**To:** Design team
**Subject:** Kick-off, small touch-up spray gun

Body shops and furniture repairers ask us for a small gun for patches and edges, where a full-size gun wastes paint and overspray. We want a hand-held, gravity-feed HVLP paint spray gun with its own cup, and with a pressure setting and gauge at the air inlet. Plan for 30,000 a year at a factory cost of at most €22, gauge included.

**Use**
- Spray at 2 bar inlet, with no more than 0.7 bar in the air cap, the HVLP limit. Air use must stay below 150 L/min, for small compressors.
- Supply pressure may reach 6.8 bar. The user sets 1 to 3 bar at the gun and reads it there.
- Air must start before paint and stop after it.
- Paint flow, air quantity and pattern (round to flat, upright or level) are set by hand.
- The cup must hold 100 mL with the gun held level.
- Full pull takes at most 25 N at the middle of the trigger, at 2 bar. The trigger must survive a 100 N squeeze anywhere on it, at any setting.

**Size and fit**
- At most 370 mm high with cup and gauge, for our customers' trolley drawers.
- At most 380 g with the cup empty and the inlet setting unit removed.
- Male G1/4 air connection, with or without that unit.
- Cup thread M14 x 1, so that cups already in use fit.
- Hangs from a 5 mm bench hook.

**Environment**
Solvent and waterborne paints, strong thinners, 5 to 40 °C. The paint path is stripped and washed daily with a spanner at most.

**Shop**
We have presses, CNC lathes, machining centres, grinding, polishing and an assembly line. Our regular suppliers cover castings in several metals, extrusions, forgings, plastic and rubber mouldings, springs, heat treatment, plating, anodising, painting and catalogue hardware.

# The design

## What the numbers ask for

Three cases size the gun: normal spraying at 2 bar, a closed gun on 6.8 bar, and a 100 N squeeze. The squeeze is worst when the paint setting is wound shut, because the needle then stops the trigger. The mass limit decides the body, and the cost aim decides how pressure is set.

## Where the cup, hand and valves go

The needle axis is the base line. The trigger pivots 17 mm above it. A cross pin in the trigger pulls the needle, and the trigger's web pushes a separate air valve 21 mm below.

| Choice | Taken | Alternative | Why it loses |
|---|---|---|---|
| Body | Forged aluminium | Zinc die casting | The grip alone is about 30 cm³: 80 g in aluminium, 200 g in zinc, against 380 g for the gun |
| Cup | Leaning back 30° | Upright | Its centre would lie about 60 mm ahead of the grip's middle instead of about 13 mm |
| Air valve | On its own axis | Round the needle | Drawing the needle for washing would disturb the air seals |
| Pressure setting | Needle valve | Diaphragm regulator | It holds pressure better, but a 30 mm diaphragm at 2 bar needs a 141 N spring, a bonnet and a second valve, which the cost aim does not favour |

The lean costs volume. Below the lid's skirt the mean depth is 88 − 6.5 − 27.15·tan 30° = 66 mm. Over 23.2 cm² that is 152 mL, less about 20 mL for the rounded foot.

The gauge and setting knob enter the sides of one short regulator body, so they add no height.

## Air first, then paint

Once the web touches the stem, the cross pin moves 0.62 mm before it meets the needle's collar. The stem moves 38/17 times as far, so air has 1.4 mm of valve travel before paint starts. On release the order reverses. The needle then has 3 mm of stroke, which the fluid screw limits and a lock nut holds.

At full pull the valve spring gives 12.2 N, air on the 3 mm stem 1.4 N and the needle spring 20.5 N. At the trigger's middle, 48 mm below the pivot, that is (13.6·38 + 20.5·17)/48 = 18 N, before seal friction.

## The 100 N squeeze

The trigger ends 70 mm below its pivot, so a 16 mm wide finger against that end has a 62 mm lever.

- **Fluid screw wound in:** the cross pin takes 100·62/17 = 365 N. Its 3 mm needle hole leaves little section, and bending there reaches about 550 MPa, so this pin is hardened. It must be ordered to bolt class 8.8, which yields at 640 MPa.
- **Trigger cheeks:** the narrowest section is 6.4 mm wide, in two 1.2 mm cheeks. It sees 3,800 N·mm, or about 235 MPa against S355's 355 MPa.
- **Fluid screw out:** the air valve's head meets the body with 100·62/38 = 163 N.

## Keeping two airs and the paint apart

Two 4 mm passages run forward under the needle. One carries atomising air and the other fan air, through the fan valve. Both are straight drillings. A milled riser feeds them and is closed by a pressed plug.

A moulded polyethylene ring parts the airs at the head. The nozzle's flange crushes its 0.3 mm ridge by 0.2 mm, so one screwed part closes the joint. The nozzle's 90° tail cone seats in the body and keeps paint from air.

The fan air passes a 1.6 mm port (2.0 mm²) and leaves by two 1.5 mm horn jets (3.5 mm²). With both close to choking, the horns see 3.0·2.0/3.5 = 1.7 bar absolute, or 0.7 bar gauge before losses. By the same sum the atomising air, with a 2.45 mm² channel and 4.5 mm² of openings, reaches 3.0·2.45/4.5 = 1.63 bar absolute, or about 0.6 bar gauge before losses. A 3.1 mm² channel would let it reach 1.1 bar gauge, but the narrower one may make the spray coarser. The cap's openings total 8.0 mm². At 0.7 bar, with a discharge coefficient of 0.8, they pass about 130 L/min. With the atomising air at 1.1 bar it would be 130·(3.5·1.7 + 4.5·2.1)/(8.0·1.7) = 147 L/min.

The cap centres on the nozzle's cone and turns to any angle when its ring is slackened.

## Paint side

The 0.8 mm nozzle and the needle are stainless and meet on a 60° cone. A PTFE packing seals the needle. A nut inside the head tightens it, reached with the nozzle out. The nozzle has 7 mm spanner flats, and the needle draws out to the rear.

The paint inlet is brass, because the cup's aluminium thread would gall on aluminium. That costs about 15 g.

## Materials and processes at 30,000 a year

| Pieces | Material | Process | What it asks of the shape |
|---|---|---|---|
| Body | Aluminium 6061-T6 | Forged, turned, drilled, milled, chromed | Parting in the middle plane, rounded sides, spot faces |
| Air cap | Aluminium 6061-T6 | Forged, turned, drilled, anodised | Horns free to leave the die |
| Air nipple | Aluminium 6061-T6 | Turned from bar, anodised | Thread reliefs and chamfers |
| Regulator body | Brass CW617N | Forged, turned, drilled, chromed | Bosses free to leave the die |
| Housings, screws, nuts, ring, paint inlet, plug, collar, fan spindle | Brass C360 | Turned from bar; most chromed | Thread reliefs and chamfers |
| Nozzle, needle, valve stem, tailpiece | Stainless 303 | Turned; needle ground | Seats concentric with shanks |
| Trigger | Steel S355, 1.2 mm | Blanked, pressed, chromed | One thickness, round bends |
| Pivot and needle pins | C10C; 23MnB4, hardened | Cold headed, nickelled | Small round heads |
| Cup; neck | Aluminium 3003; 6061-T4 | Deep drawn; turned and swaged in | Large radii; 12 notches against turning |
| Distributor, lid | HDPE | Injection moulded | Thin, even walls |
| Fan knob | Zinc | Die cast, chromed | Taper, flutes along the pull |
| Valve head, pistons | Acetal | Turned | Plain rounds and cones |
| Packing, stem seal, cup gasket | PTFE | Turned | Plain rings |
| Cap seal | Polyethylene foam | Cut from sheet | Flat ring |
| Springs | Stainless 304 | Coiled | Preload when fitted |

The grip throttle and the regulator share one housing and one screw design; only their pistons differ. O-rings, E-clips, the knob screw, the strainer and the 0 to 12 bar gauge are bought. That gauge range covers full supply pressure.

The air cap and air nipple, together about 4.8 cm³, are aluminium because brass would add 4.8·5.8 = 28 g and take the gun from about 372 g to 400 g.

## Building it

1. Press in the plug; screw in the air nipple and paint inlet with sealant.
2. Fit packing spring, packing and nut from the front.
3. Screw in the air valve over its spring, then the fan valve and throttle.
4. Hang the trigger; fit pins and clips.
5. Fit distributor and nozzle, then needle, spring and fluid screw from the rear.
6. Fit cap seal, cap and ring; then strainer, cup and lid.
7. Build the regulator and draw it onto the nipple with its swivel nut.

## Against the brief

| Target | Verdict |
|---|---|
| Cap at most 0.7 bar | To be tested; by calculation, before losses, the fan air lies at the limit and the atomising air at about 0.6 bar. If the horns read more, the 1.6 mm port must shrink; 1.5 mm gives 3.0·1.77/3.53 = 1.5 bar absolute, or 0.5 bar gauge |
| Below 150 L/min | To be tested; about 130 by calculation |
| 6.8 bar | To be proof tested; the 1.3 mm wall between passage and needle window sees 0.68·2/1.3 = 1 MPa |
| Set 1 to 3 bar and read it | To be tested. It must be set with the trigger pulled; released, the gauge shows the supply |
| Air before paint | Start met; pin play may lengthen the air-only stage to an estimated 1.7 mm. Stop to be tested with the tightest packing, which slows the needle's closing |
| Hand settings, pattern either way | Met |
| 100 mL held level | Met, about 130 mL |
| Pull at most 25 N | Not yet shown: 18 N before seal friction, about 21 N with the tightest packing. The 4 N left allows the air valve's stem seal a drag of 4·48/38 = 5 N; this must be measured, and the seal's fit eased if it drags more |
| 100 N squeeze | Met by calculation |
| 370 mm high | Met, 332 mm |
| 380 g | Samples to be weighed; about 372 g estimated, which leaves only 8 g in hand; any excess must come off the body forging |
| G1/4, M14 x 1 | Met |
| 5 mm hook | Met, 6.1 mm mouth |
| Thinners, 5 to 40 °C | To be tested, above all the lid's push fit |
| Daily strip with a spanner | Met |
| €22 | Not costed; the needle valve, shared throttle parts and pressed trigger serve it. Every piece and the gauge must be priced before release |

Three weak spots remain. A tight packing may drag an estimated 9 N against the needle spring's 15 N, so first samples must show that the needle closes. The trigger's web is also left unhardened where it rubs the stem; a cycle test must show whether it needs a hardened pad there. The air cap's seat and the air nipple's thread are aluminium, so their wear must be tested.

design.py (build123d, millimetres) builds the pieces and their assembly, and ends with product, the parts list, where each made piece names the folder of its shop programs. Its other words: bodies: what moves as one, the first standing still; joins: how the copies of a body hold; joints: a tree, each at 0 in the pose drawn; after: joints that move first; holds_by: the pair that keeps a setting, or hand, or load; stops: copies that meet at the end of a range; followers: pushed along until they touch; springs: their two ends; order: each copy with the way it comes from, and how far; show: about six seconds of the product at work; stands: false if it is held, hung or bolted down; comes_out: pulls right out; yearly: how many are made in a year; spec: the ratings, loads, sizes and flows of such a product; tolerances: datums, sizes and fits that matter, by piece. Part 1 of 2:

FILE: design.py
"""Mini HVLP gravity-feed spray gun, with its cup, inlet regulator and gauge."""

from collections import namedtuple
from functools import cache
from math import asin, atan2, cos, degrees, hypot, radians, sin, tan

from build123d import *


# Threads, as major diameter and pitch; those of fixed fittings without an O-ring are made up with sealant.
# The lightly loaded fine threads of cap ring, cup, packing nut, fan housing and valve housing are shorter than their diameter.
G14, G18 = (13.16, 1.337), (9.73, 0.907)  # ISO 228 pipe threads G1/4 (hose) and G1/8 (gauge)
HOSE_SEAT_D = 10.4  # mouth of the 60 degree seat of a G1/4 hose fitting, BS 5200
CUP_THREAD = (14, 1)
RING_THREAD, INLET_THREAD, NIPPLE_THREAD, FITTING = (25, 1), (12, 1), (11, 1), (10, 1)
M9F, M8F, M6F, M5, M2_5 = (9, 0.75), (8, 0.75), (6, 0.75), (5, 0.8), (2.5, 0.45)
# O-rings, as bore and cord
PORT_SEAL, VALVE_SEAL, SHANK_SEAL = (8.5, 1), (6.5, 1), (5, 1)
# Flat gaskets, which bear thinners, as bore, outside and thickness
CAP_SEAL, CUP_SEAL = (20.5, 23.5, 2), (9.2, 13.3, 1.5)
PRESS, PACKING_PRESS = 0.02, 0.03  # interference of the collar on the needle, and of the packing in the body

# Layout: the needle lies on x, and the trigger's pivot stands over the origin
HALF = 8  # half the body's thickness
HEAD_X, REAR_X = -36, 37.5
PIVOT_Z, PIN_X = 17, -1.5
VALVE_X, VALVE_Z = 10, -21
FAN_X, FAN_Y, FAN_Z = 17.5, -10, -10
GRIP_Z, THROTTLE_X = -106, 41.5
AIR_X, AIR_LEAN, AIR_BOSS_L = 59.5, 20, 6
CUP_X, CUP_LEAN, CUP_BOSS_L = -21.5, 30, 29
HORN_TURN, GAUGE_TURN, FAN_TURN = 40, 30, -50

# Body: each corner of an outline is x, z and radius at the parting line, then the same on the flat side
FRAME = [
    (-25, -11.5, 1, -23, -10, 1), (-25, -2, 1, -23, -2, 1),  # in the head
    (-10, 20, 1, -9, 18, 1), (8.5, 21.5, 5, 6, 19.5, 4), (10, 6.5, 6, 7, 4.7, 7),  # round the pivot
    (37.6, 6.5, 2, 34, 4, 2), (44, -13, 1, 40.6, -14.8, 2), (59.8, -13, 1.5, 55, -15.5, 1),  # back
    (60.6, -21, 0.8, 55.2, -21.2, 0.8), (65.3, -21.4, 1, 56.6, -22, 0.3), (65.3, -24, 1, 56.4, -22.9, 0.3),  # spur
    (44.3, -30.3, 8, 37.7, -31, 10), (69.2, -106.5, 1, 62.8, -105, 1), (35.3, -106.5, 1, 40.3, -105, 1),  # grip
    (20.6, -61.2, 1.5, 26, -60, 2.5), (4.5, -60.6, 1.2, 11.5, -59.1, 0.3), (4.5, -57.4, 1.2, 11.5, -58.3, 0.3), (26, -50.3, 2, 31.2, -51.8, 2.5),  # finger rest
    (18.8, -27.8, 1, 23.7, -26, 1), (8.6, -27.8, 1.5, 10.2, -25.8, 1), (8.6, -11.5, 1, 10.2, -10, 1.5)]  # round the air valve
HOOK = [
    (-1, 12, 1, 0, 13, 1), (0, 20.5, 1, 1, 19.6, 1), (11.5, 25, 12, 11.8, 23.6, 11), (24.4, 25.3, 1.2, 23.3, 23.8, 0.6), (27.4, 12.6, 1.5, 26, 13.6, 0.7),
    (22.6, 12.6, 1.5, 23.5, 13.6, 0.7), (19.6, 20.2, 5, 20.3, 21.3, 5.5), (10.4, 20, 4, 9.4, 21, 4.5), (8, 12, 1, 7, 13, 1)]
HOOK_HALF, DRAFT = 3.5, 5
ROUNDING = [(0, 0), (0.5, 0.25), (0.82, 0.6), (1, 1)]  # share of the thickness, share of the way in to the flat side
HEAD_D, HEAD_THREAD_L, SCOOP_X = 24.5, 6, (-27, -17)
CUP_BOSS_D, AIR_BOSS_D, FAN_BOSS_D = 17.2, 14.6, 15
WINDOW_X, WINDOW_Z, WINDOW_R = (-4.4, 10.2), (-4.5, 5), 2.1
PADS, PAD_PITCH, PAD_GAP, PAD_W, PAD_H = 7, 8.5, 1, 10.5, 0.6
PAD_TOP, PAD_LEAN, PAD_ROUND = (49.2, -43.5), 18, 6
CRESCENT = [(11.8, -1.6), (17.8, -0.3), (24, -1), (17.5, 2.6), (11.8, 1.2)]  # the wedge over the fan knob
PASSAGE_D, PASSAGE_Z, ATOMISING_Y, FAN_AIR_Y = 4, -7.8, 2.4, -3
RISER_W, RISER_L, RISER_Y = 5, 10.5, 0.6  # the slot that takes the air up from the valve to both passages
PLUG_X, PLUG_Z, PLUG_D, PLUG_L = 19.5, -13.5, 11, 2.5  # closes the riser
PORT_SEAT_D, PORT_SEAT_L, PORT_MOUTH_D = 10.2, 1.5, 10.8  # for the O-ring under a housing's hexagon, with its lead-in

# Head, measured forward from the body's face
DISTRIBUTOR_D, DISTRIBUTOR_T, GALLERY_D, GALLERY_DEPTH, SPIGOT_L = 21, 2.2, 12.6, 1.3, 3
RIDGE_D, RIDGE_FOOT, RIDGE_CREST, RIDGE_H = 13.7, 0.8, 0.3, 0.3  # the distributor's sealing ridge, drawn as moulded
NIP = 0.2  # the nozzle's flange crushes the ridge so far; the cones of nozzle and body are each held to 0.05 from their faces
CHANNEL_W, FAN_PORT_D = 2, 1.6
NOZZLE_THREAD_L, NOZZLE_NOSE_D, NOZZLE_CONE_AT, CHAMBER_D = 9, 7.95, 13, 6.2  # the nozzle seats on a 90 degree cone in the body
FLANGE_D, FLANGE_FACE, SEAT_AT, SEAT_ANGLE = 14.8, 4.4, 2.9, 30
NOZZLE_D, NOZZLE_AF, NOZZLE_FLATS_TO = 8.4, 7, 7
NOZZLE_TIP, TIP_D, ORIFICE, ORIFICE_L, NOZZLE_BORE = 10.5, 2, 0.8, 1.5, 4
AIR_HOLES, AIR_HOLE_D, AIR_HOLE_R = 8, 1.2, 5.5
CAP_FRONT_D, CAP_FACE = 21.9, 10.2
CAP_D, CAP_BACK, CAP_SHOULDER, CAP_HOLE_D, FAN_ROOM = 23.8, 1.35, 6.3, 3, 3.6
HORN_TIP, HORN_W, HORN_R = 16.8, 8, (6, 10.8)
HORN_BORE_R, HORN_BORE_D, JET_D, JET_AT, JET_ANGLE = 8.6, 1.8, 1.5, 12.2, 35
FACE_HOLE_D, FACE_HOLE_R = 0.6, 2.8
RING_D, RING_BAND_D, RING_FRONT, RING_HOLE_D = 28.5, 27.3, 7.5, 22.1
RING_MOUTH_D, RING_MOUTH_L = 25.4, 1  # lets the ring run on over the head until it clamps
FLUTES, FLUTE_D, FLUTE_DEPTH, FLUTE_SPAN = 24, 3, 0.5, (-3.3, 5.4)

# Needle, packing and fluid screw
NEEDLE_D, NEEDLE_TAIL_D, NEEDLE_L, POINT_L = 2.5, 3.2, 83, 6.5
METERING_D, NEEDLE_SEAT_D = (0.4, 0.72), 1.8  # the tip that clears the orifice, and the 60 degree cone behind it that shuts
AIR_FIRST, STROKE = 0.6, 3  # the needle pin's free travel, and the needle's
COLLAR_D, COLLAR_L = 7, 11.5
COLLAR_GRIP, COLLAR_SEAT_D, NEEDLE_WAY_D = 5, 2.7, 2.8
PACKING_NUT_X, PACKING_NUT_L, PACKING_NUT_NOSE, SLOT_W, SLOT_DEPTH = -18, 6.8, (4.9, 1.8), 1, 1.2
PACKING_D, PACKING_L, PACKING_CONE = 5, 2.5, (1.5, 2.1)
CHAMBER_END_X, PACKING_THREAD_X, PACKING_SEAT_X, PACKING_END_X = -17, -12.2, -11, -5.5
KNOB_D, KNURL_TEETH, LOCK_NUT_L, FLUID_KNOB_L = 12, 30, 7.5, 9
FLUID_SCREW_X, FLUID_SCREW_L = 29.5, 19

# Air valve, measured forward from its face on the body
HOUSING_AF, VALVE_HEX_L, GLAND_AF, GLAND_HEX_L, STEM_D = 12, 4, 7, 2.5, 3
VALVE_THREAD_L, VALVE_SHOULDER, VALVE_L, VALVE_DEPTH, VALVE_BORE = 7, 12.2, 15.5, 38.5, 8.2
WAIST_D, SEAT_D, VALVE_PORT_D, VALVE_PORT_AT, VALVE_SEAL_AT = 7, 5, 3, -9.7, -14
STEM_SEAL_AT, STEM_SEAL_L, GLAND_L = -4, 2, 7.5
POPPET_D, POPPET_NOSE_D, POPPET_CONE, POPPET_L, POPPET_TAIL_D = 7, 4.2, 2.3, 4, 5.4
VALVE_STROKE = 8.05  # then the head's tail meets the body, and stops the trigger

# Trigger: corners are x, z and radius
SHEET, BEND, TRIGGER_HALF, WEB_X = 1.2, 1.8, 9.5, -16.8
WEB = [(-15.5, 30, 0), (-15.5, -9, 20), (WEB_X, -17, 25), (WEB_X, -26, 25), (-13.6, -46, 7), (-25, -55, 0)]
CHEEK = [
    (-24, -12.8, 0), (-12.8, -12.8, 0.6), (-11.5, -2, 10), (-3, 22.6, 4.8), (7.4, 22.6, 5), (5, 11, 6), (-1.5, 6.4, 1.2), (4, 4, 4),
    (3.6, -5, 4), (-5.6, -5.4, 1.5), (-7, -22, 40), (-9, -38, 25), (-12.6, -49.6, 6), (-18.8, -53, 0.6), (-24, -46.5, 0)]
PIN_HEAD_D, PIN_HEAD_L, PIN_HEAD_BEVEL = 6.5, 1.2, 0.8
PIVOT_D, PIN_D, PIN_HOLE_D, PIN_PLAY = 4, 5, 3, 0.05
CLIP_GROOVE_D, CLIP_GROOVE_W, CLIP_T, CLIP_D = 3.2, 0.65, 0.6, 7  # E-clip DIN 6799 3.2

# Fan valve and throttles, measured outward from their faces on the body
SHANK_D, GLAND_BORE = 6.5, 6.6
GROOVE_W, GROOVE_LAND = 1.4, 0.9
FAN_HEX_L, FAN_KNOB_D, FAN_KNOB_AT, FAN_KNOB_L, FAN_FLUTES = 3.4, (16.4, 13.4), 4.5, 10, 20
FAN_NOSE, FAN_THREAD_L, FAN_STOP = 7.2, 6.2, 0
FAN_SEAT_AT, FAN_SEAT_D, FAN_TRAVEL = -9.3, 4.5, 0.7  # round spot to full fan in under one turn
FAN_HUB, FAN_END, FAN_SCREW_AT, FAN_FLATS = 9.7, 11.7, 12.5, 4
THROTTLE_HEX_L, THROTTLE_TRAVEL, THROTTLE_KNOB_L = 5, 5.5, 4.5
THROTTLE_THREAD_L, THROTTLE_SHANK_L, THROTTLE_COLLAR_D, THROTTLE_TIP_D = 11.5, 9, 4.1, 3.6
PISTON_AT, PISTON_GRIP, PISTON_BORE, GRIP_PISTON_L, AIR_BORE = -13.2, 4.3, 8, 31, 7.5

# Cup, measured up its axis from the boss
INLET_D, INLET_COLLAR_L = 17, 5.8
INLET_THREAD_TOP, INLET_TOP, INLET_NOSE_D, INLET_THREAD_L, INLET_AF, INLET_BORE_D = 13.5, 15.5, 12.6, 13.5, 7, 9
STRAINER_D, STRAINER_L, STRAINER_STEM = 10, 15, 8
BEAD_D, BEADS, CUP_AT = 19.5, [(16.3, 19.3), (20.8, 24.2)], 24.2
CUP_HOLE_D, NECK_BORE, NECK_MOUTH_D, NECK_LIP = 15, 10, 13, (18.3, 0.8)
NOTCHES, NOTCH_D, NECK_GAP = 12, 1.4, 0.2  # the neck's gap to the collar is left to squeeze the gasket
CUP_D, CUP_L, CUP_ROUND, RIM_R = 55.5, 88, 19, 1.7
CUP_FOOT = [(0, 0, 0), (10.6, 0, 2), (12.8, 5, 2), (CUP_D / 2, 10.5, CUP_ROUND)]
CROWN_R, CROWN_L, LID_OVERHANG = 26.8, 5.8, 1.2
CUP_WALL, LID_WALL, SKIRT_WALL, SKIRT_L, LID_GRIP, VENT_D = 0.6, 1.4, 0.8, 6.5, 0.25, 1.5

# Air inlet and regulator, which is a needle valve, measured down their axis from the boss
NIPPLE_AF, NIPPLE_HEX_L, NUT_AF, NUT_AT, NUT_L = 14, 4.5, 17, 11, 14.5
NIPPLE_END, NIPPLE_THREAD_L, NIPPLE_BORE = 18, 12.5, 6
TAIL_NOSE_D, TAIL_HEAD_D, TAIL_NECK_D, NUT_FLANGE = 7.6, 11.6, 10, 22
TAIL_REGISTER, TAIL_DEPTH, TAIL_AF, TAIL_SOCKET_L = 3.5, 10.2, 5, 7
REGULATOR_COLLAR_D, REGULATOR_AT, REGULATOR_END, GAUGE_AT = 20, 26.2, 83.5, 44.5
REGULATOR_D, REGULATOR_AF, REGULATOR_FLATS, HOSE_THREAD_L, PORT_BOSS_D = 18, 15, (56, 68), 11.5, 14.5
REGULATOR_BORE, OUTLET_D, OUTLET_X, REGULATOR_SEAT_D, REGULATOR_TRAVEL = 7, 4, 2, 3.5, 5
REGULATOR_PISTON_D, REGULATOR_PISTON_L, TAPER_D, TAPER_L = 6.5, 5.3, (3.4, 2.7), 4
GAUGE_FACE, GAUGE_NECK, GAUGE_STUD_L, REGULATOR_KNOB_AT, REGULATOR_KNOB_FACE = 13, 4.5, 8, 60, 26.5
GAUGE_D, GAUGE_DEPTH, DIAL_D, DIAL_AT, LENS_AT, LENS_T, POINTER_TURN = 45, 27, 38.5, 27.5, 30, 1, 100


def seat_radius(z):
    """The cone of the nozzle, on which the air cap centres."""
    return FLANGE_D / 2 - (z - SEAT_AT) * tan(radians(SEAT_ANGLE))


def swing(x):
    """The trigger's angle when the needle pin is at x."""
    return degrees(asin(x / hypot(PIN_X, PIVOT_Z)) - atan2(PIN_X, PIVOT_Z))


# Worked out
FLOOR = (AIR_BOSS_L + REGULATOR_END) * cos(radians(AIR_LEAN)) + (G14[0] / 2 - 0.7 * G14[1]) * sin(radians(AIR_LEAN)) - GRIP_Z
POINT, CONE = tan(radians(31)), tan(radians(60))  # height over radius of a drill's point, and of a 60 degree cone
NECK_AT, GASKET_FLOOR = INLET_COLLAR_L + NECK_GAP, INLET_TOP + CUP_SEAL[2]
CAP_ROOM = [(DISTRIBUTOR_D / 2 + 0.1, CAP_BACK), (DISTRIBUTOR_D / 2 + 0.1, FAN_ROOM), (seat_radius(FAN_ROOM), FAN_ROOM),
            (seat_radius(FLANGE_FACE + 0.1), FLANGE_FACE + 0.1), (seat_radius(FLANGE_FACE + 0.1), 5.3), (5, 6.8), (5, 7.2)]
NEEDLE_TIP, SEAT_APEX = NOZZLE_TIP + 0.1, NOZZLE_TIP - ORIFICE_L + CONE * ORIFICE / 2
COLLAR_X = PIN_X + PIN_D / 2 + AIR_FIRST
NEEDLE_END_X = HEAD_X - NEEDLE_TIP + NEEDLE_L
PACKING_X = PACKING_NUT_X + PACKING_NUT_L + PACKING_CONE[0] - PACKING_CONE[1]
SLACK, PULL = swing(WINDOW_X[0] + (PIN_D - PIN_PLAY) / 2), swing(PIN_X + AIR_FIRST + STROKE + PIN_PLAY / 2)
POPPET_X = VALVE_X + VALVE_L - POPPET_CONE * (SEAT_D - POPPET_NOSE_D) / (POPPET_D - POPPET_NOSE_D)
STEM_L = POPPET_X + POPPET_L - WEB_X - SHEET
REGULATOR_SEAT = REGULATOR_TRAVEL + REGULATOR_PISTON_L + (REGULATOR_PISTON_D - REGULATOR_SEAT_D) / 2 - PISTON_AT
CLIP_AT, FAN_END_D, FAN_FLATS_AT = 2 * TRIGGER_HALF + 0.3, M6F[0] - 1.4 * M6F[1], FAN_HUB - 0.3
SPRINGS = {  # outer diameter, wire, active coils, free and fitted length
    "needle": (6.8, 0.8, 9, 24.5, FLUID_SCREW_X - COLLAR_X - COLLAR_L),
    "valve": (7.2, 0.7, 10, 27.5, VALVE_X + VALVE_DEPTH - POPPET_X - POPPET_L),
    "packing": (4.76, 0.6, 2.5, 5.6, PACKING_END_X - PACKING_X - PACKING_L)}


def lean(angle):
    """The direction that leans back from upright by this angle."""
    return Vector(sin(radians(angle)), 0, cos(radians(angle)))


# Faces of the body: z points out of each
HEAD = Plane((HEAD_X, 0, 0), (0, 0, 1), (-1, 0, 0))
REAR = Plane((REAR_X, 0, 0), (0, 0, 1), (1, 0, 0))
VALVE = Plane((VALVE_X, 0, VALVE_Z), (0, 0, 1), (-1, 0, 0))
FAN = Plane((FAN_X, FAN_Y, FAN_Z), (1, 0, 0), (0, -1, 0))
PIVOT = Plane((0, -HALF, PIVOT_Z), (1, 0, 0), (0, -1, 0))
PLUG = Plane((PLUG_X, HALF, PLUG_Z), (1, 0, 0), (0, 1, 0))
THROTTLE = Plane((THROTTLE_X, 0, GRIP_Z), (0, 1, 0), (0, 0, -1))
CUP = Plane((CUP_X, 0, 0), (0, 1, 0), lean(CUP_LEAN)).offset(CUP_BOSS_L)
AIR = Plane((AIR_X, 0, GRIP_Z), (0, -1, 0), -lean(-AIR_LEAN)).offset(AIR_BOSS_L)
# Faces of the regulator body
GAUGE_PORT = Plane((GAUGE_FACE, 0, GAUGE_AT), (0, -1, 0), (1, 0, 0))
KNOB_PORT = Plane((-REGULATOR_KNOB_FACE, 0, REGULATOR_KNOB_AT), (0, 1, 0), (-1, 0, 0))

# A hole is a list of steps, each to its depth under the face: drill, flat (bottomed), bore, ream, cone or tap
Step = namedtuple("Step", "kind depth d pitch", defaults=[0])


def tapped(size, depth, drilled, bottom="drill"):
    return [Step(bottom, drilled, round((size[0] - size[1]) * 20) / 20), Step("tap", depth, *size)]


def up(z, x=0, y=0):
    return Plane((x, y, z), (1, 0, 0), (0, 0, 1))


def down(z):
    return Plane((0, 0, z), (1, 0, 0), (0, 0, -1))


def across(z, r):
    return Plane((r, 0, z), (0, 0, 1), (1, 0, 0))


def turned(*points, on=Plane.XY, mode=Mode.ADD):
    """Revolves a half section of (r, z) points."""
    revolve(on * Face(Wire.make_polygon([(r, 0, z) for r, z in points])), Axis(on.origin, on.z_dir), mode=mode)


def rod(d, z0, z1, c0=0, c1=0, **where):
    """A round from z0 to z1, with a chamfer at each end."""
    r, way = d / 2, 1 if z1 > z0 else -1
    turned(*dict.fromkeys([(0, z0), (r - c0, z0), (r, z0 + way * c0), (r, z1 - way * c1), (r - c1, z1), (0, z1)]), **where)


def stud(size, shoulder, tip, **where):
    """An outside thread, with a relief at its shoulder and a chamfer at its tip."""
    d, pitch = size
    rod(d - 1.4 * pitch, shoulder, tip, **where)
    rod(d, shoulder + 1.5 * pitch * (1 if tip > shoulder else -1), tip, 0, 0.7 * pitch, **where)


def hexagon(af, z0, z1):
    """A hexagon with chamfered corners; it is a piece's first feature."""
    extrude(up(z0) * Face(Wire.make_polygon([Vector(af / 3 ** 0.5, 0).rotate(Axis.Z, 60 * k) for k in range(6)])), z1 - z0)
    r, c = af / 2 - 0.2, af / 10 + 0.2
    turned((0, z0), (r, z0), (r + c, z0 + c / 2), (r + c, z1 - c / 2), (r, z1), (0, z1), mode=Mode.INTERSECT)


def knurl(d, z0, z1):
    """A straight knurl."""
    with Locations((0, 0, (z0 + z1) / 2)), PolarLocations(d / 2 + 0.25, KNURL_TEETH, 180 / KNURL_TEETH):
        Box(0.7, 0.7, z1 - z0, rotation=(0, 0, 45), mode=Mode.SUBTRACT)


def flats(af, z):
    """Two flats, from z upward."""
    with Locations((0, 0, z)), PolarLocations(af / 2, 2, 90):
        Box(af, 3 * af, af, align=(Align.MIN, Align.CENTER, Align.MIN), mode=Mode.SUBTRACT)


def groove(d, root, z0, z1):
    turned((root / 2, z0), (d, z0), (d, z1), (root / 2, z1), mode=Mode.SUBTRACT)


def bore(*holes, above=0.5):
    for plane, steps in holes:
        for kind, depth, d, _ in steps:
            turned((0, above), (d / 2, above), (d / 2, -depth), (0, -depth - {"drill": POINT, "cone": CONE}.get(kind, 0) * d / 2), on=plane, mode=Mode.SUBTRACT)


def outline(corners, close=True):
    """A wire in the XY plane through corners (x, y, radius)."""
    radii = [c[2] for c in (corners if close else corners[1:-1])]
    with BuildLine(mode=Mode.PRIVATE) as line:
        FilletPolyline([tuple(c[:2]) for c in corners], radius=radii, close=close)
    return line.wire()


def slab(corners, half):
    """A forged slab about the XZ plane, rounded from its parting line in to its flat sides."""
    with BuildPart(mode=Mode.PRIVATE) as part:
        for thick, share in ROUNDING:
            between = [[a + (b - a) * share for a, b in zip(c[:3], c[3:])] for c in corners]
            with BuildSketch(Plane.XZ.offset(half * thick)):
                add(Face(outline(between)))
        loft()
        mirror(about=Plane.XZ)
    return part.part

def pad(top, length, width, sunk=0):
    """Corners of a strip down the back of the grip."""
    place = lambda u, v: tuple(Vector(PAD_TOP) + Vector(-u, -v).rotate(Axis.Z, PAD_LEAN))[:2]
    rows = [(width, top, width - 1.2, top + 0.6), (sunk, top, PAD_ROUND + sunk / 2, top + 0.6),
            (sunk, top + length, PAD_ROUND + sunk / 2, top + length - 0.6), (width, top + length, width - 1.2, top + length - 0.6)]
    return [(*place(u, v), 1.2, *place(p, q), 1) for u, v, p, q in rows]

@cache
def body_forging():
    band = PADS * PAD_PITCH + PAD_GAP
    with BuildPart() as body:
        add(slab(FRAME, HALF))
        # Seven pads in a sunk band round the back of the grip
        with BuildSketch(Plane.XZ):
            add(Face(outline([(*c[:2], 2.5) for c in pad(0, band, PAD_W + PAD_GAP, -5)])))
        extrude(amount=HALF + 1, both=True, taper=-DRAFT, mode=Mode.SUBTRACT)
        add(slab(pad(-2.5, band + 4, PAD_W + 5, PAD_H), HALF - PAD_H))
        for k in range(PADS):
            add(slab(pad(PAD_GAP + k * PAD_PITCH, PAD_PITCH - PAD_GAP, PAD_W + 0.6), HALF))
        add(slab(HOOK, HOOK_HALF))
        # The head, scooped down to the flat sides
        with BuildPart():
            turned((0, 0), (HEAD_D / 2, 0), (HEAD_D / 2, -18), (HEAD_D / 2 - 2, -23), (0, -24), on=HEAD)
            with BuildSketch() as scoop:
                with BuildLine():
                    edge = SagittaArc((SCOOP_X[0], HEAD_D / 2 + 0.3), (SCOOP_X[1], HALF - 0.5), -0.5)
                    Polyline(edge @ 1, (0, HALF - 0.5), (0, HEAD_D), (SCOOP_X[0], HEAD_D), edge @ 0)
                make_face()
                mirror(about=Plane.XZ)
            extrude(amount=HEAD_D, both=True, mode=Mode.SUBTRACT)
        rod(CUP_BOSS_D, -CUP_BOSS_L - 1, 0, 3, on=CUP)
        rod(AIR_BOSS_D, -AIR_BOSS_L - 3.5, 0, on=AIR)
        turned((0, -3), (FAN_BOSS_D / 2 + 0.3, -3), (FAN_BOSS_D / 2, 0), (0, 0), on=FAN)
        with BuildSketch(Plane.XZ.offset(HALF)):
            with BuildLine():
                ThreePointArc(*CRESCENT[:3])
                ThreePointArc(*CRESCENT[2:])
                SagittaArc(CRESCENT[-1], CRESCENT[0], -0.8)
            make_face()
        extrude(amount=-PAD_H, mode=Mode.SUBTRACT)
    return body.part


BODY_SEATS = {"valve": (VALVE, 14.5), "rear": (REAR, 13.5), "throttle": (THROTTLE, 14.5), "cup": (CUP, 18.5)}  # spot faces
PORT_SEAT = [Step("flat", PORT_SEAT_L, PORT_SEAT_D), Step("cone", 0, PORT_MOUTH_D)]
NOZZLE_SEAT = [(r, r - CHAMBER_D / 2 - NOZZLE_CONE_AT) for r in ((M9F[0] - M9F[1]) / 2, CHAMBER_D / 2 - 0.1)]
BODY_HOLES = {
    "nozzle": (HEAD, [Step("tap", NOZZLE_THREAD_L + 1.5, *M9F)]),
    "packing": (HEAD, tapped(M6F, PACKING_THREAD_X - HEAD_X, PACKING_SEAT_X - HEAD_X) + [
        Step("drill", CHAMBER_END_X - HEAD_X, CHAMBER_D), Step("flat", PACKING_END_X - HEAD_X, PACKING_D - 0.1),
        Step("ream", PACKING_END_X - HEAD_X - 0.5, PACKING_D), Step("drill", 33, NEEDLE_WAY_D)]),
    "atomising air": (HEAD.shift_origin((HEAD_X, ATOMISING_Y, PASSAGE_Z)), [Step("drill", FAN_X - HEAD_X, PASSAGE_D)]),
    "fan air": (HEAD.shift_origin((HEAD_X, FAN_AIR_Y, PASSAGE_Z)), [Step("drill", FAN_X - HEAD_X - 2, PASSAGE_D)]),
    "valve": (VALVE, PORT_SEAT + tapped(FITTING, VALVE_THREAD_L + 1.5, VALVE_SHOULDER) + [Step("flat", VALVE_DEPTH, VALVE_BORE - 0.2), Step("ream", VALVE_L + 0.5, VALVE_BORE)]),
    "rear": (REAR, tapped(M8F, REAR_X - FLUID_SCREW_X + STROKE + 1.5, REAR_X - WINDOW_X[1] + 1)),
    "fan": (FAN, PORT_SEAT + tapped(FITTING, FAN_THREAD_L + 1.5, -FAN_SEAT_AT, "flat") + [Step("drill", 13.8, FAN_SEAT_D)]),
    "pivot": (PIVOT, [Step("ream", 2 * HALF + 1, PIVOT_D)]),
    "plug": (PLUG, [Step("flat", PLUG_L + 0.5, PLUG_D - 0.2), Step("ream", PLUG_L, PLUG_D)]),
    "cup": (CUP, tapped(INLET_THREAD, INLET_THREAD_L + 1.5, INLET_THREAD_L + 3.5) + [Step("drill", CUP_BOSS_L - 1, PASSAGE_D)]),
    "air": (AIR, tapped(NIPPLE_THREAD, NIPPLE_THREAD_L + 1.5, NIPPLE_THREAD_L + 3.5) + [Step("drill", 95.5, AIR_BORE)]),
    "throttle": (THROTTLE, tapped(FITTING, THROTTLE_THREAD_L + 1.5, THROTTLE_THREAD_L + 3.5) + [Step("drill", 52, PISTON_BORE - 0.2), Step("ream", 51, PISTON_BORE)])}


def make_body():
    with BuildPart() as body:
        add(body_forging())
        rod(RING_THREAD[0] + 2, 1, -HEAD_THREAD_L, on=HEAD, mode=Mode.SUBTRACT)
        stud(RING_THREAD, -HEAD_THREAD_L, 0, on=HEAD)
        for plane, d in BODY_SEATS.values():
            rod(d, 0, 6, on=plane, mode=Mode.SUBTRACT)
        with BuildSketch(Plane.XZ):
            with Locations((WINDOW_X[0], WINDOW_Z[0])):
                RectangleRounded(WINDOW_X[1] - WINDOW_X[0], WINDOW_Z[1] - WINDOW_Z[0], WINDOW_R, align=Align.MIN)
        extrude(amount=HALF + 0.3, both=True, mode=Mode.SUBTRACT)
        with BuildSketch(PLUG):
            SlotOverall(RISER_L, RISER_W, rotation=90)
        extrude(amount=RISER_Y - HALF, mode=Mode.SUBTRACT)
        turned((0, 0), (NOZZLE_SEAT[0][0], 0), *NOZZLE_SEAT, (0, NOZZLE_SEAT[1][1]), on=HEAD, mode=Mode.SUBTRACT)
        bore(*BODY_HOLES.values())
    return body.part


def make_passage_plug():
    with BuildPart() as plug:
        rod(PLUG_D + 0.06, 0, -PLUG_L, 0.3, 0.3)
    return plug.part


def air_channel():
    """The way from the atomising passage into the distributor's gallery."""
    mouth = Vector(PASSAGE_Z, ATOMISING_Y)
    with BuildPart(mode=Mode.PRIVATE) as channel:
        with BuildSketch():
            SlotCenterPoint(0.75 * mouth, mouth, CHANNEL_W)
        extrude(amount=GALLERY_DEPTH, taper=DRAFT)
    return channel.part


def make_air_distributor():  # parts the two airs; its spigot plugs into the fan passage and keys it
    port = up(0, PASSAGE_Z, FAN_AIR_Y)
    r, crest = RIDGE_D / 2, DISTRIBUTOR_T + NIP
    face = crest - RIDGE_H
    with BuildPart() as ring:
        rod(DISTRIBUTOR_D, 0, face)
        turned((r - RIDGE_FOOT / 2, face), (r + RIDGE_FOOT / 2, face), (r + RIDGE_CREST / 2, crest), (r - RIDGE_CREST / 2, crest))
        rod(PASSAGE_D + 0.06, 0, -SPIGOT_L, 0, 0.3, on=port)
        Hole(M9F[0] / 2 + 0.1)
        rod(GALLERY_D, DISTRIBUTOR_T - GALLERY_DEPTH, DISTRIBUTOR_T + 1, mode=Mode.SUBTRACT)
        add(air_channel(), mode=Mode.SUBTRACT)
        rod(FAN_PORT_D, -SPIGOT_L, DISTRIBUTOR_T + 1, on=port, mode=Mode.SUBTRACT)
    return ring.part


def make_gasket(inner, outer, thick):
    with BuildPart() as gasket:
        rod(outer, 0, thick)
        Hole(inner / 2)
    return gasket.part


NOZZLE_SHANK = NOZZLE_CONE_AT + 0.1
NOZZLE_HOLES = {
    "paint": (down(-NOZZLE_SHANK), [Step("drill", NOZZLE_SHANK + 5.5, NOZZLE_BORE)]),
    "seat": (down(SEAT_APEX - CONE * NOZZLE_BORE / 2), [Step("cone", 0, NOZZLE_BORE)]),
    "orifice": (up(NOZZLE_TIP), [Step("drill", ORIFICE_L + 0.5, ORIFICE)])}
NOZZLE_AIR = [(up(FLANGE_FACE, p.position.X, p.position.Y), [Step("drill", 2.5, AIR_HOLE_D)]) for p in PolarLocations(AIR_HOLE_R, AIR_HOLES).locations]


def make_nozzle():
    with BuildPart() as nozzle:
        turned((0, DISTRIBUTOR_T), (FLANGE_D / 2, DISTRIBUTOR_T), (FLANGE_D / 2, SEAT_AT), (seat_radius(FLANGE_FACE), FLANGE_FACE), (NOZZLE_D / 2, FLANGE_FACE),
               (NOZZLE_D / 2, NOZZLE_FLATS_TO), (3, NOZZLE_FLATS_TO), (TIP_D / 2, NOZZLE_TIP - 1.5), (TIP_D / 2, NOZZLE_TIP), (0, NOZZLE_TIP))
        flats(NOZZLE_AF, FLANGE_FACE)
        stud(M9F, DISTRIBUTOR_T, -NOZZLE_THREAD_L)
        rod(NOZZLE_NOSE_D, 0, -NOZZLE_SHANK, 0, (NOZZLE_NOSE_D - CHAMBER_D) / 2 + 0.1)  # its cone seals the paint from the air
        bore(*NOZZLE_HOLES.values(), *NOZZLE_AIR, above=1)
    return nozzle.part


def cap_forging():
    """The dome and horns in front of the cap's shoulder."""
    root = RING_FRONT + 0.3
    with BuildPart() as cap:
        turned((HORN_R[0], root), (HORN_R[1], root), (HORN_R[1] - 0.4, HORN_TIP - 1.1), (HORN_R[1] - 1.2, HORN_TIP), (HORN_R[0] + 0.8, HORN_TIP))
        with BuildSketch(Plane.YZ):
            add(Face(outline([(-HORN_W / 2, root - 1, 0), (HORN_W / 2, root - 1, 0), (HORN_W / 2 - 0.7, HORN_TIP - 0.1, 1.5), (0.7 - HORN_W / 2, HORN_TIP - 0.1, 1.5)])))
        extrude(amount=CAP_D, both=True, mode=Mode.INTERSECT)
        with BuildSketch(Plane.XZ):
            with BuildLine():
                Polyline((CAP_FRONT_D / 2, root), (CAP_FRONT_D / 2, CAP_SHOULDER), (0, CAP_SHOULDER), (0, CAP_FACE), (CAP_HOLE_D + 0.5, CAP_FACE))
                TangentArc((CAP_HOLE_D + 0.5, CAP_FACE), (CAP_FRONT_D / 2, root), tangent=(1, 0))
            make_face()
        revolve(axis=Axis.Z)
    return cap.part


CAP_CENTRE = (down(CAP_BACK), [Step("drill", CAP_ROOM[-1][1] - CAP_BACK, 2 * CAP_ROOM[-1][0]), Step("drill", CAP_FACE, CAP_HOLE_D)])
CAP_HOLES = [hole for side in (1, -1) for hole in (  # passage of a horn, face hole and jet
    (Plane((side * HORN_BORE_R, 0, FAN_ROOM), z_dir=(0, 0, -1)), [Step("drill", JET_AT + 0.8 - FAN_ROOM, HORN_BORE_D)]),
    (up(CAP_FACE, side * FACE_HOLE_R), [Step("drill", 2.2, FACE_HOLE_D)]),
    (Plane((side * HORN_BORE_R, 0, JET_AT), z_dir=lean(side * (JET_ANGLE - 90))).offset(3.2), [Step("drill", 3.1, JET_D)]))]


def make_air_cap():
    with BuildPart() as cap:
        add(cap_forging())
        rod(CAP_D, CAP_BACK, CAP_SHOULDER)
        turned((0, CAP_BACK), *CAP_ROOM, (0, CAP_ROOM[-1][1]), mode=Mode.SUBTRACT)
        bore(CAP_CENTRE, *CAP_HOLES)
    return cap.part


RING_BORE = (down(-HEAD_THREAD_L), tapped(RING_THREAD, HEAD_THREAD_L + 2, HEAD_THREAD_L + CAP_SHOULDER, "flat") + [Step("bore", RING_MOUTH_L, RING_MOUTH_D)])


def make_cap_ring():
    with BuildPart() as ring:
        rod(RING_BAND_D, -HEAD_THREAD_L, RING_FRONT, 0.4, 1.5)
        rod(RING_D, *FLUTE_SPAN, 0.6, 0.6)
        with PolarLocations(RING_D / 2 - FLUTE_DEPTH + FLUTE_D / 2, FLUTES):
            Cylinder(FLUTE_D / 2, 2 * RING_FRONT, mode=Mode.SUBTRACT)
        bore(RING_BORE)
        Hole(RING_HOLE_D / 2)
    return ring.part


NEEDLE_SHOULDER = HEAD_X - NEEDLE_TIP - COLLAR_X - COLLAR_GRIP
NEEDLE_GROUND = [  # cone, point, shank, the collar's seat and its shoulder
    *((d / 2, SEAT_APEX - NEEDLE_TIP - CONE * d / 2) for d in (METERING_D[1], NEEDLE_SEAT_D)), (NEEDLE_D / 2, -POINT_L), (NEEDLE_D / 2, NEEDLE_SHOULDER + COLLAR_GRIP),
    ((COLLAR_SEAT_D + PRESS) / 2, NEEDLE_SHOULDER + COLLAR_GRIP - 0.5), ((COLLAR_SEAT_D + PRESS) / 2, NEEDLE_SHOULDER), (NEEDLE_TAIL_D / 2, NEEDLE_SHOULDER)]


def make_needle():
    with BuildPart() as needle:
        turned((0, 0), (METERING_D[0] / 2, 0), *NEEDLE_GROUND, (0, NEEDLE_SHOULDER))
        rod(NEEDLE_TAIL_D, NEEDLE_SHOULDER, -NEEDLE_L, 0, 0.3)
    return needle.part


COLLAR_BORE = (up(COLLAR_L), [Step("ream", COLLAR_L + 0.5, COLLAR_SEAT_D), Step("flat", COLLAR_L - COLLAR_GRIP, NEEDLE_TAIL_D + 0.2)])


def make_needle_collar():  # pressed on from the point up to the shoulder, which sets the air-only stage
    with BuildPart() as collar:
        rod(COLLAR_D, 0, COLLAR_L, 0.3, 0.3)
        bore(COLLAR_BORE)
    return collar.part


PACKING_THREAD_L = PACKING_NUT_L - PACKING_NUT_NOSE[1]
PACKING_NUT_BORE = (up(PACKING_NUT_L), [Step("drill", PACKING_NUT_L + 0.5, NEEDLE_WAY_D)])


def make_packing_nut():  # a hollow key turns it further in as the packing wears
    with BuildPart() as nut:
        rod(M6F[0], 0, PACKING_THREAD_L, 0.55, 0.55)
        rod(PACKING_NUT_NOSE[0], 0, PACKING_NUT_L)
        bore(PACKING_NUT_BORE)
        turned((0, PACKING_NUT_L), (PACKING_CONE[1], PACKING_NUT_L), (0, PACKING_NUT_L - PACKING_CONE[1]), mode=Mode.SUBTRACT)
        Box(SLOT_W, 2 * M6F[0], 2 * SLOT_DEPTH, mode=Mode.SUBTRACT)
    return nut.part


PACKING_BORE = (up(0), [Step("ream", PACKING_L + 0.5, NEEDLE_D)])


def make_needle_packing():  # its bore in the body closes it on the needle; nut and spring close its cone further
    with BuildPart() as packing:
        rod(PACKING_D + PACKING_PRESS, 0, -PACKING_L, (PACKING_D + PACKING_PRESS) / 2 - PACKING_CONE[0])
        bore(PACKING_BORE)
    return packing.part


def make_spring(name):
    outer, wire, *_, fitted = SPRINGS[name]
    with BuildPart() as spring:
        rod(outer, 0, fitted)
        Hole(outer / 2 - wire)
    return spring.part


FLUID_SCREW_BORE = (down(0), [Step("flat", NEEDLE_END_X + STROKE - FLUID_SCREW_X, NEEDLE_TAIL_D + 0.3)])


def make_fluid_screw():
    with BuildPart() as screw:
        rod(KNOB_D, FLUID_SCREW_L, FLUID_SCREW_L + FLUID_KNOB_L, 0.8, 0.8)
        knurl(KNOB_D, FLUID_SCREW_L, FLUID_SCREW_L + FLUID_KNOB_L)
        stud(M8F, FLUID_SCREW_L, 0)
        bore(FLUID_SCREW_BORE)
    return screw.part


LOCK_NUT_BORE = (down(0), tapped(M8F, LOCK_NUT_L, LOCK_NUT_L + 2))


def make_lock_nut():
    with BuildPart() as nut:
        rod(KNOB_D - 2, 0, LOCK_NUT_L, 0.3)
        rod(KNOB_D, 2.5, LOCK_NUT_L, 0.6, 0.6)
        knurl(KNOB_D, 2.5, LOCK_NUT_L)
        bore(LOCK_NUT_BORE)
    return nut.part


VALVE_HOLES = {
    "gland": (up(VALVE_HEX_L), tapped(M6F, VALVE_HEX_L - STEM_SEAL_AT - 1.2, VALVE_HEX_L - STEM_SEAL_AT, "flat")),
    "seat": (down(-VALVE_L), [Step("drill", 8.5, SEAT_D), Step("drill", VALVE_L, STEM_D + 0.1)]),
    "port": (across(VALVE_PORT_AT, WAIST_D / 2), [Step("drill", WAIST_D + 0.5, VALVE_PORT_D)])}

def make_valve_housing():
    with BuildPart() as housing:
        hexagon(HOUSING_AF, 0, VALVE_HEX_L)
        stud(FITTING, 0, -VALVE_THREAD_L)
        rod(WAIST_D, 0, -VALVE_L)
        rod(VALVE_BORE - 0.1, -VALVE_SHOULDER - 0.2, -VALVE_L, 0, 0.3)
        groove(VALVE_BORE, VALVE_SEAL[0] + 0.1, VALVE_SEAL_AT + GROOVE_W / 2, VALVE_SEAL_AT - GROOVE_W / 2)
        bore(*VALVE_HOLES.values())
    return housing.part


GLAND_HOLE = (down(0), [Step("drill", GLAND_L + GLAND_HEX_L + 0.5, STEM_D + 0.1)])

def make_packing_screw():
    with BuildPart() as screw:
        hexagon(GLAND_AF, GLAND_L, GLAND_L + GLAND_HEX_L)
        stud(M6F, GLAND_L, 0)
        bore(GLAND_HOLE)
    return screw.part


STEM_SEAL_BORE = (up(STEM_SEAL_L), [Step("drill", STEM_SEAL_L + 0.5, STEM_D + 0.05)])


def make_stem_seal():  # the packing screw closes it on the stem
    with BuildPart() as seal:
        rod(5.2, 0, STEM_SEAL_L)
        bore(STEM_SEAL_BORE)
    return seal.part


def make_valve_stem():
    with BuildPart() as stem:
        rod(STEM_D, 0, STEM_L, 0.4, 0.4)
    return stem.part


POPPET_BORE = (up(0), [Step("flat", POPPET_L, STEM_D - 0.1)])


def make_valve_head():
    with BuildPart() as head:
        turned((0, 0), (POPPET_NOSE_D / 2, 0), (POPPET_D / 2, -POPPET_CONE), (POPPET_D / 2, -POPPET_L), (0, -POPPET_L))
        rod(POPPET_TAIL_D, -POPPET_L, POPPET_X + VALVE_STROKE - VALVE_X - VALVE_DEPTH, 0, 0.4)
        bore(POPPET_BORE)
    return head.part


def channel(inset):
    """What the trigger is folded round: its outside at inset 0, its inside at one thickness."""
    with BuildPart(mode=Mode.PRIVATE) as form:
        with BuildSketch(Plane.XZ):
            add(Face(outline(WEB + [(WEB[-1][0], -65, 0), (20, -65, 0), (20, WEB[0][1], 0)])))
            offset(amount=-inset)
        extrude(amount=TRIGGER_HALF - inset, both=True)
        web = [e for e in form.edges() if abs(e.center().Y) > TRIGGER_HALF / 2 and e.center().X < 0 and WEB[-1][1] < e.center().Z < WEB[0][1] - 5]
        fillet(web, BEND + SHEET - inset)
    return form.part


TRIGGER_HOLES = [(0, PIVOT_Z, PIVOT_D + 0.1), (PIN_X, 0, PIN_D + 0.1)]


def make_trigger():
    with BuildPart() as trigger:
        add(channel(0))
        add(channel(SHEET), mode=Mode.SUBTRACT)
        with BuildSketch(Plane.XZ):
            add(Face(outline(CHEEK)))
            for x, z, d in TRIGGER_HOLES:
                with Locations((x, z)):
                    Circle(d / 2, mode=Mode.SUBTRACT)
        extrude(amount=TRIGGER_HALF + 1, both=True, mode=Mode.INTERSECT)
    return trigger.part


PIN_L = CLIP_AT + 2
PIN_HOLE = (across(-TRIGGER_HALF, PIN_D / 2), [Step("drill", PIN_D + 0.5, PIN_HOLE_D)])


def make_pivot_pin(d=PIVOT_D):
    with BuildPart() as pin:
        rod(PIN_HEAD_D, 0, PIN_HEAD_L, 0, PIN_HEAD_BEVEL)
        rod(d - PIN_PLAY, 0, -CLIP_AT)
        rod(PIVOT_D - PIN_PLAY, -CLIP_AT, -PIN_L, 0, 0.3)
        groove(d, CLIP_GROOVE_D, -CLIP_AT, -CLIP_AT - CLIP_GROOVE_W)
    return pin.part


def make_needle_pin():
    with BuildPart() as pin:
        add(make_pivot_pin(PIN_D))
        bore(PIN_HOLE)
    return pin.part


def make_clip():
    with BuildPart() as clip:
        rod(CLIP_D, 0, CLIP_T)
        Hole(CLIP_GROOVE_D / 2)
        Box(CLIP_D, 0.85 * CLIP_GROOVE_D, 2, align=(Align.MIN, Align.CENTER, Align.CENTER), mode=Mode.SUBTRACT)
    return clip.part


LEAD_IN = Step("cone", 0, GLAND_BORE + 0.5)  # for the O-ring
FAN_HOUSING_BORE = (down(-FAN_THREAD_L), tapped(M6F, FAN_THREAD_L + FAN_NOSE, FAN_THREAD_L + FAN_NOSE + 2) + [Step("bore", FAN_THREAD_L + FAN_STOP, GLAND_BORE), LEAD_IN])


def make_fan_housing():
    with BuildPart() as housing:
        hexagon(HOUSING_AF, 0, FAN_HEX_L)
        rod(8.5, 0, FAN_NOSE, 0, 0.3)
        stud(FITTING, 0, -FAN_THREAD_L)
        bore(FAN_HOUSING_BORE)
    return housing.part


FAN_SPINDLE_BORE = (up(FAN_END), tapped(M2_5, 5.2, 6.5))


def make_fan_spindle():
    touch = FAN_SEAT_AT + FAN_TRAVEL  # where the cone is as wide as its seat
    with BuildPart() as spindle:
        rod(SHANK_D, FAN_STOP, touch - 0.7, 0, (SHANK_D - FAN_SEAT_D) / 2 + 0.7)
        groove(SHANK_D, SHANK_SEAL[0], FAN_STOP - GROOVE_LAND, FAN_STOP - GROOVE_LAND - GROOVE_W)
        stud(M6F, FAN_STOP, FAN_FLATS_AT)
        rod(FAN_END_D, FAN_FLATS_AT, FAN_END)
        flats(FAN_FLATS - 0.1, FAN_FLATS_AT)
        bore(FAN_SPINDLE_BORE)
    return spindle.part


def make_fan_knob():
    (low, high), top = [d / 2 for d in FAN_KNOB_D], FAN_KNOB_AT + FAN_KNOB_L
    with BuildPart() as knob:
        turned((low - 1.9, FAN_KNOB_AT), (low, FAN_KNOB_AT), (high, top), (2.9, top), (2.7, FAN_SCREW_AT), (0, FAN_SCREW_AT), (0, FAN_HUB), (high - 1.2, FAN_HUB))
        fillet([knob.edges().group_by(Axis.Z)[-1].sort_by(SortBy.RADIUS)[-1]], 0.8)
        fillet(knob.edges().filter_by_position(Axis.Z, FAN_HUB - 0.01, FAN_HUB + 0.01).filter_by(GeomType.CIRCLE), 0.5)
        slope = Plane((low + 0.3, 0, FAN_KNOB_AT), z_dir=(high - low, 0, FAN_KNOB_L))
        with PolarLocations(0, FAN_FLUTES):
            add(Solid.make_cylinder(0.8, FAN_KNOB_L + 3, slope.offset(-1)), mode=Mode.SUBTRACT)
        with BuildSketch(up(FAN_HUB)):
            Circle(FAN_END_D / 2 + 0.1)
            Rectangle(FAN_END_D + 1, FAN_FLATS, mode=Mode.INTERSECT)
        extrude(amount=FAN_END - FAN_HUB, mode=Mode.SUBTRACT)
        Hole(M2_5[0] / 2 + 0.15)
        with BuildSketch(up(top)):  # the index mark
            with Locations((4, 0)):
                SlotOverall(3.4, 1.2)
        extrude(amount=-0.4, mode=Mode.SUBTRACT)
    return knob.part


def make_knob_screw():
    with BuildPart() as screw:
        rod(5, 0, 2.1, 0, 0.7)
        rod(M2_5[0], 0, -5, 0, 0.3)
        with BuildSketch(up(2.1)):
            Rectangle(2.8, 0.6)
            Rectangle(0.6, 2.8)
        extrude(amount=-1.2, mode=Mode.SUBTRACT)
    return screw.part


THROTTLE_L = THROTTLE_HEX_L + THROTTLE_THREAD_L
THROTTLE_BORE = (up(THROTTLE_HEX_L), tapped(M5, THROTTLE_L, THROTTLE_L + 2) + [Step("bore", THROTTLE_SHANK_L + 0.5, GLAND_BORE), LEAD_IN])


def make_throttle_housing():
    with BuildPart() as housing:
        hexagon(HOUSING_AF, 0, THROTTLE_HEX_L)
        stud(FITTING, 0, -THROTTLE_THREAD_L)
        bore(THROTTLE_BORE)
    return housing.part


THROTTLE_KNOB_AT = THROTTLE_HEX_L + THROTTLE_TRAVEL
SHANK_END = THROTTLE_KNOB_AT - THROTTLE_SHANK_L


def make_throttle_screw():
    with BuildPart() as screw:
        rod(KNOB_D, THROTTLE_KNOB_AT, THROTTLE_KNOB_AT + THROTTLE_KNOB_L, 0.5, 0.7)
        knurl(KNOB_D, THROTTLE_KNOB_AT, THROTTLE_KNOB_AT + THROTTLE_KNOB_L)
        rod(SHANK_D, THROTTLE_KNOB_AT, SHANK_END)
        groove(SHANK_D, SHANK_SEAL[0], SHANK_END + GROOVE_LAND, SHANK_END + GROOVE_LAND + GROOVE_W)
        stud(M5, SHANK_END, -THROTTLE_THREAD_L)
        rod(THROTTLE_COLLAR_D, -THROTTLE_THREAD_L + 1, PISTON_AT + 0.2)
        rod(THROTTLE_TIP_D, PISTON_AT + 1, PISTON_AT - PISTON_GRIP, 0, 0.3)  # knurled for the piston to 3.9, which passes the M5 thread; drawn smooth
        groove(THROTTLE_COLLAR_D, CLIP_GROOVE_D, -THROTTLE_THREAD_L, -THROTTLE_THREAD_L - CLIP_GROOVE_W)  # its clip stops the screw from coming out
    return screw.part


PISTON_HOLE = (up(0), [Step("flat", PISTON_GRIP, THROTTLE_TIP_D - 0.1)])


def make_grip_piston():
    with BuildPart() as piston:
        rod(PISTON_BORE - 0.15, 0, -GRIP_PISTON_L, 0.3, 0.3)
        bore(PISTON_HOLE)
    return piston.part


def make_regulator_piston():  # its taper meters the air in the seat, and its cone shuts it
    cone = (REGULATOR_PISTON_D - TAPER_D[0]) / 2
    root = -REGULATOR_PISTON_L - cone
    with BuildPart() as piston:
        rod(REGULATOR_PISTON_D, 0, root, 0.3, cone)
        turned((0, root), (TAPER_D[0] / 2, root), (TAPER_D[1] / 2, root - TAPER_L), (0, root - TAPER_L))
        bore(PISTON_HOLE)
    return piston.part


HOSE_SEAT = Step("cone", 0, HOSE_SEAT_D)
NIPPLE_HOLE = (up(NIPPLE_END), [Step("drill", NIPPLE_END + NIPPLE_THREAD_L + 0.5, NIPPLE_BORE), HOSE_SEAT])


def make_air_nipple():
    with BuildPart() as nipple:
        hexagon(NIPPLE_AF, 0, NIPPLE_HEX_L)
        stud(G14, NIPPLE_HEX_L, NIPPLE_END)
        stud(NIPPLE_THREAD, 0, -NIPPLE_THREAD_L)
        bore(NIPPLE_HOLE)
    return nipple.part


INLET_BORE = (up(INLET_TOP), [Step("drill", INLET_TOP + INLET_THREAD_L + 0.5, INLET_AF + 0.2), Step("flat", 1, STRAINER_D), Step("drill", INLET_TOP - 1, INLET_BORE_D)])


def make_paint_inlet():
    with BuildPart() as inlet:
        rod(INLET_D, 0, INLET_COLLAR_L, 0.3, 0.3)
        stud(CUP_THREAD, INLET_COLLAR_L, INLET_THREAD_TOP)
        rod(INLET_NOSE_D, INLET_THREAD_TOP, INLET_TOP, 0, 0.2)
        stud(INLET_THREAD, 0, -INLET_THREAD_L)
        bore(INLET_BORE)
        with BuildSketch():
            RegularPolygon(INLET_AF / 2, 6, major_radius=False)
        extrude(amount=INLET_TOP, both=True, mode=Mode.SUBTRACT)
    return inlet.part


def make_strainer():  # the frame that carries the mesh: it lies loose under the cup's gasket, and is lifted out by its stem
    seat, flange = INLET_BORE_D / 2 - 0.1, STRAINER_D / 2 - 0.1
    with BuildPart() as strainer:
        turned((3.6, -0.1), (flange, -0.1), (flange, -1), (seat, -1), (seat, -6), (3.3, -6), (2.6, -STRAINER_L),
               (0, -STRAINER_L), (0, 1 - STRAINER_L), (1.9, 1 - STRAINER_L), (2.5, -5), (3.5, -5))
        with PolarLocations(3, 4), Locations((0, 0, 4.8 - STRAINER_L)):
            Box(3, 2.2, 6.5, mode=Mode.SUBTRACT)
        rod(1.8, -STRAINER_L, STRAINER_STEM)
        rod(4, STRAINER_STEM - 3, STRAINER_STEM, 1, 1)
    return strainer.part


NECK_HOLE = (down(NECK_AT), tapped(CUP_THREAD, INLET_THREAD_TOP + 1.5 - NECK_AT, GASKET_FLOOR - NECK_AT, "flat") + [Step("drill", 23, NECK_BORE)])
GASKET_ROOM = (CUP_SEAL[1] + 0.3, CUP_SEAL[2] + 0.1)  # the undercut that keeps the gasket, as diameter and width
CUP_NOTCHES = PolarLocations(CUP_HOLE_D / 2, NOTCHES).locations  # the swage fills them and keys the cup; it is bedded in epoxy
NECK_MOUTH = (up(CUP_AT + 4), [Step("drill", 8, NECK_MOUTH_D)])


def make_cup_neck(swaged=True):
    floor, (lip_d, lip_t) = CUP_AT + CUP_WALL, NECK_LIP
    with BuildPart() as neck:
        rod(INLET_D, NECK_AT, BEADS[0][1], 0.3)
        rod(BEAD_D - 2, BEADS[0][1], CUP_AT)
        for z0, z1 in BEADS:
            rod(BEAD_D, z0, z1, 0.6, 0.6)
        if swaged:
            rod(CUP_HOLE_D, CUP_AT, floor)
            rod(lip_d, floor, floor + lip_t)
            with Locations((0, 0, CUP_AT + CUP_WALL / 2)), Locations(CUP_NOTCHES):
                Cylinder(NOTCH_D / 2, CUP_WALL)
        else:
            rod(CUP_HOLE_D, CUP_AT, floor + lip_t * (lip_d ** 2 - NECK_MOUTH_D ** 2) / (CUP_HOLE_D ** 2 - NECK_MOUTH_D ** 2))
        bore(NECK_HOLE, NECK_MOUTH)
        rod(GASKET_ROOM[0], GASKET_FLOOR - GASKET_ROOM[1], GASKET_FLOOR, mode=Mode.SUBTRACT)
    return neck.part
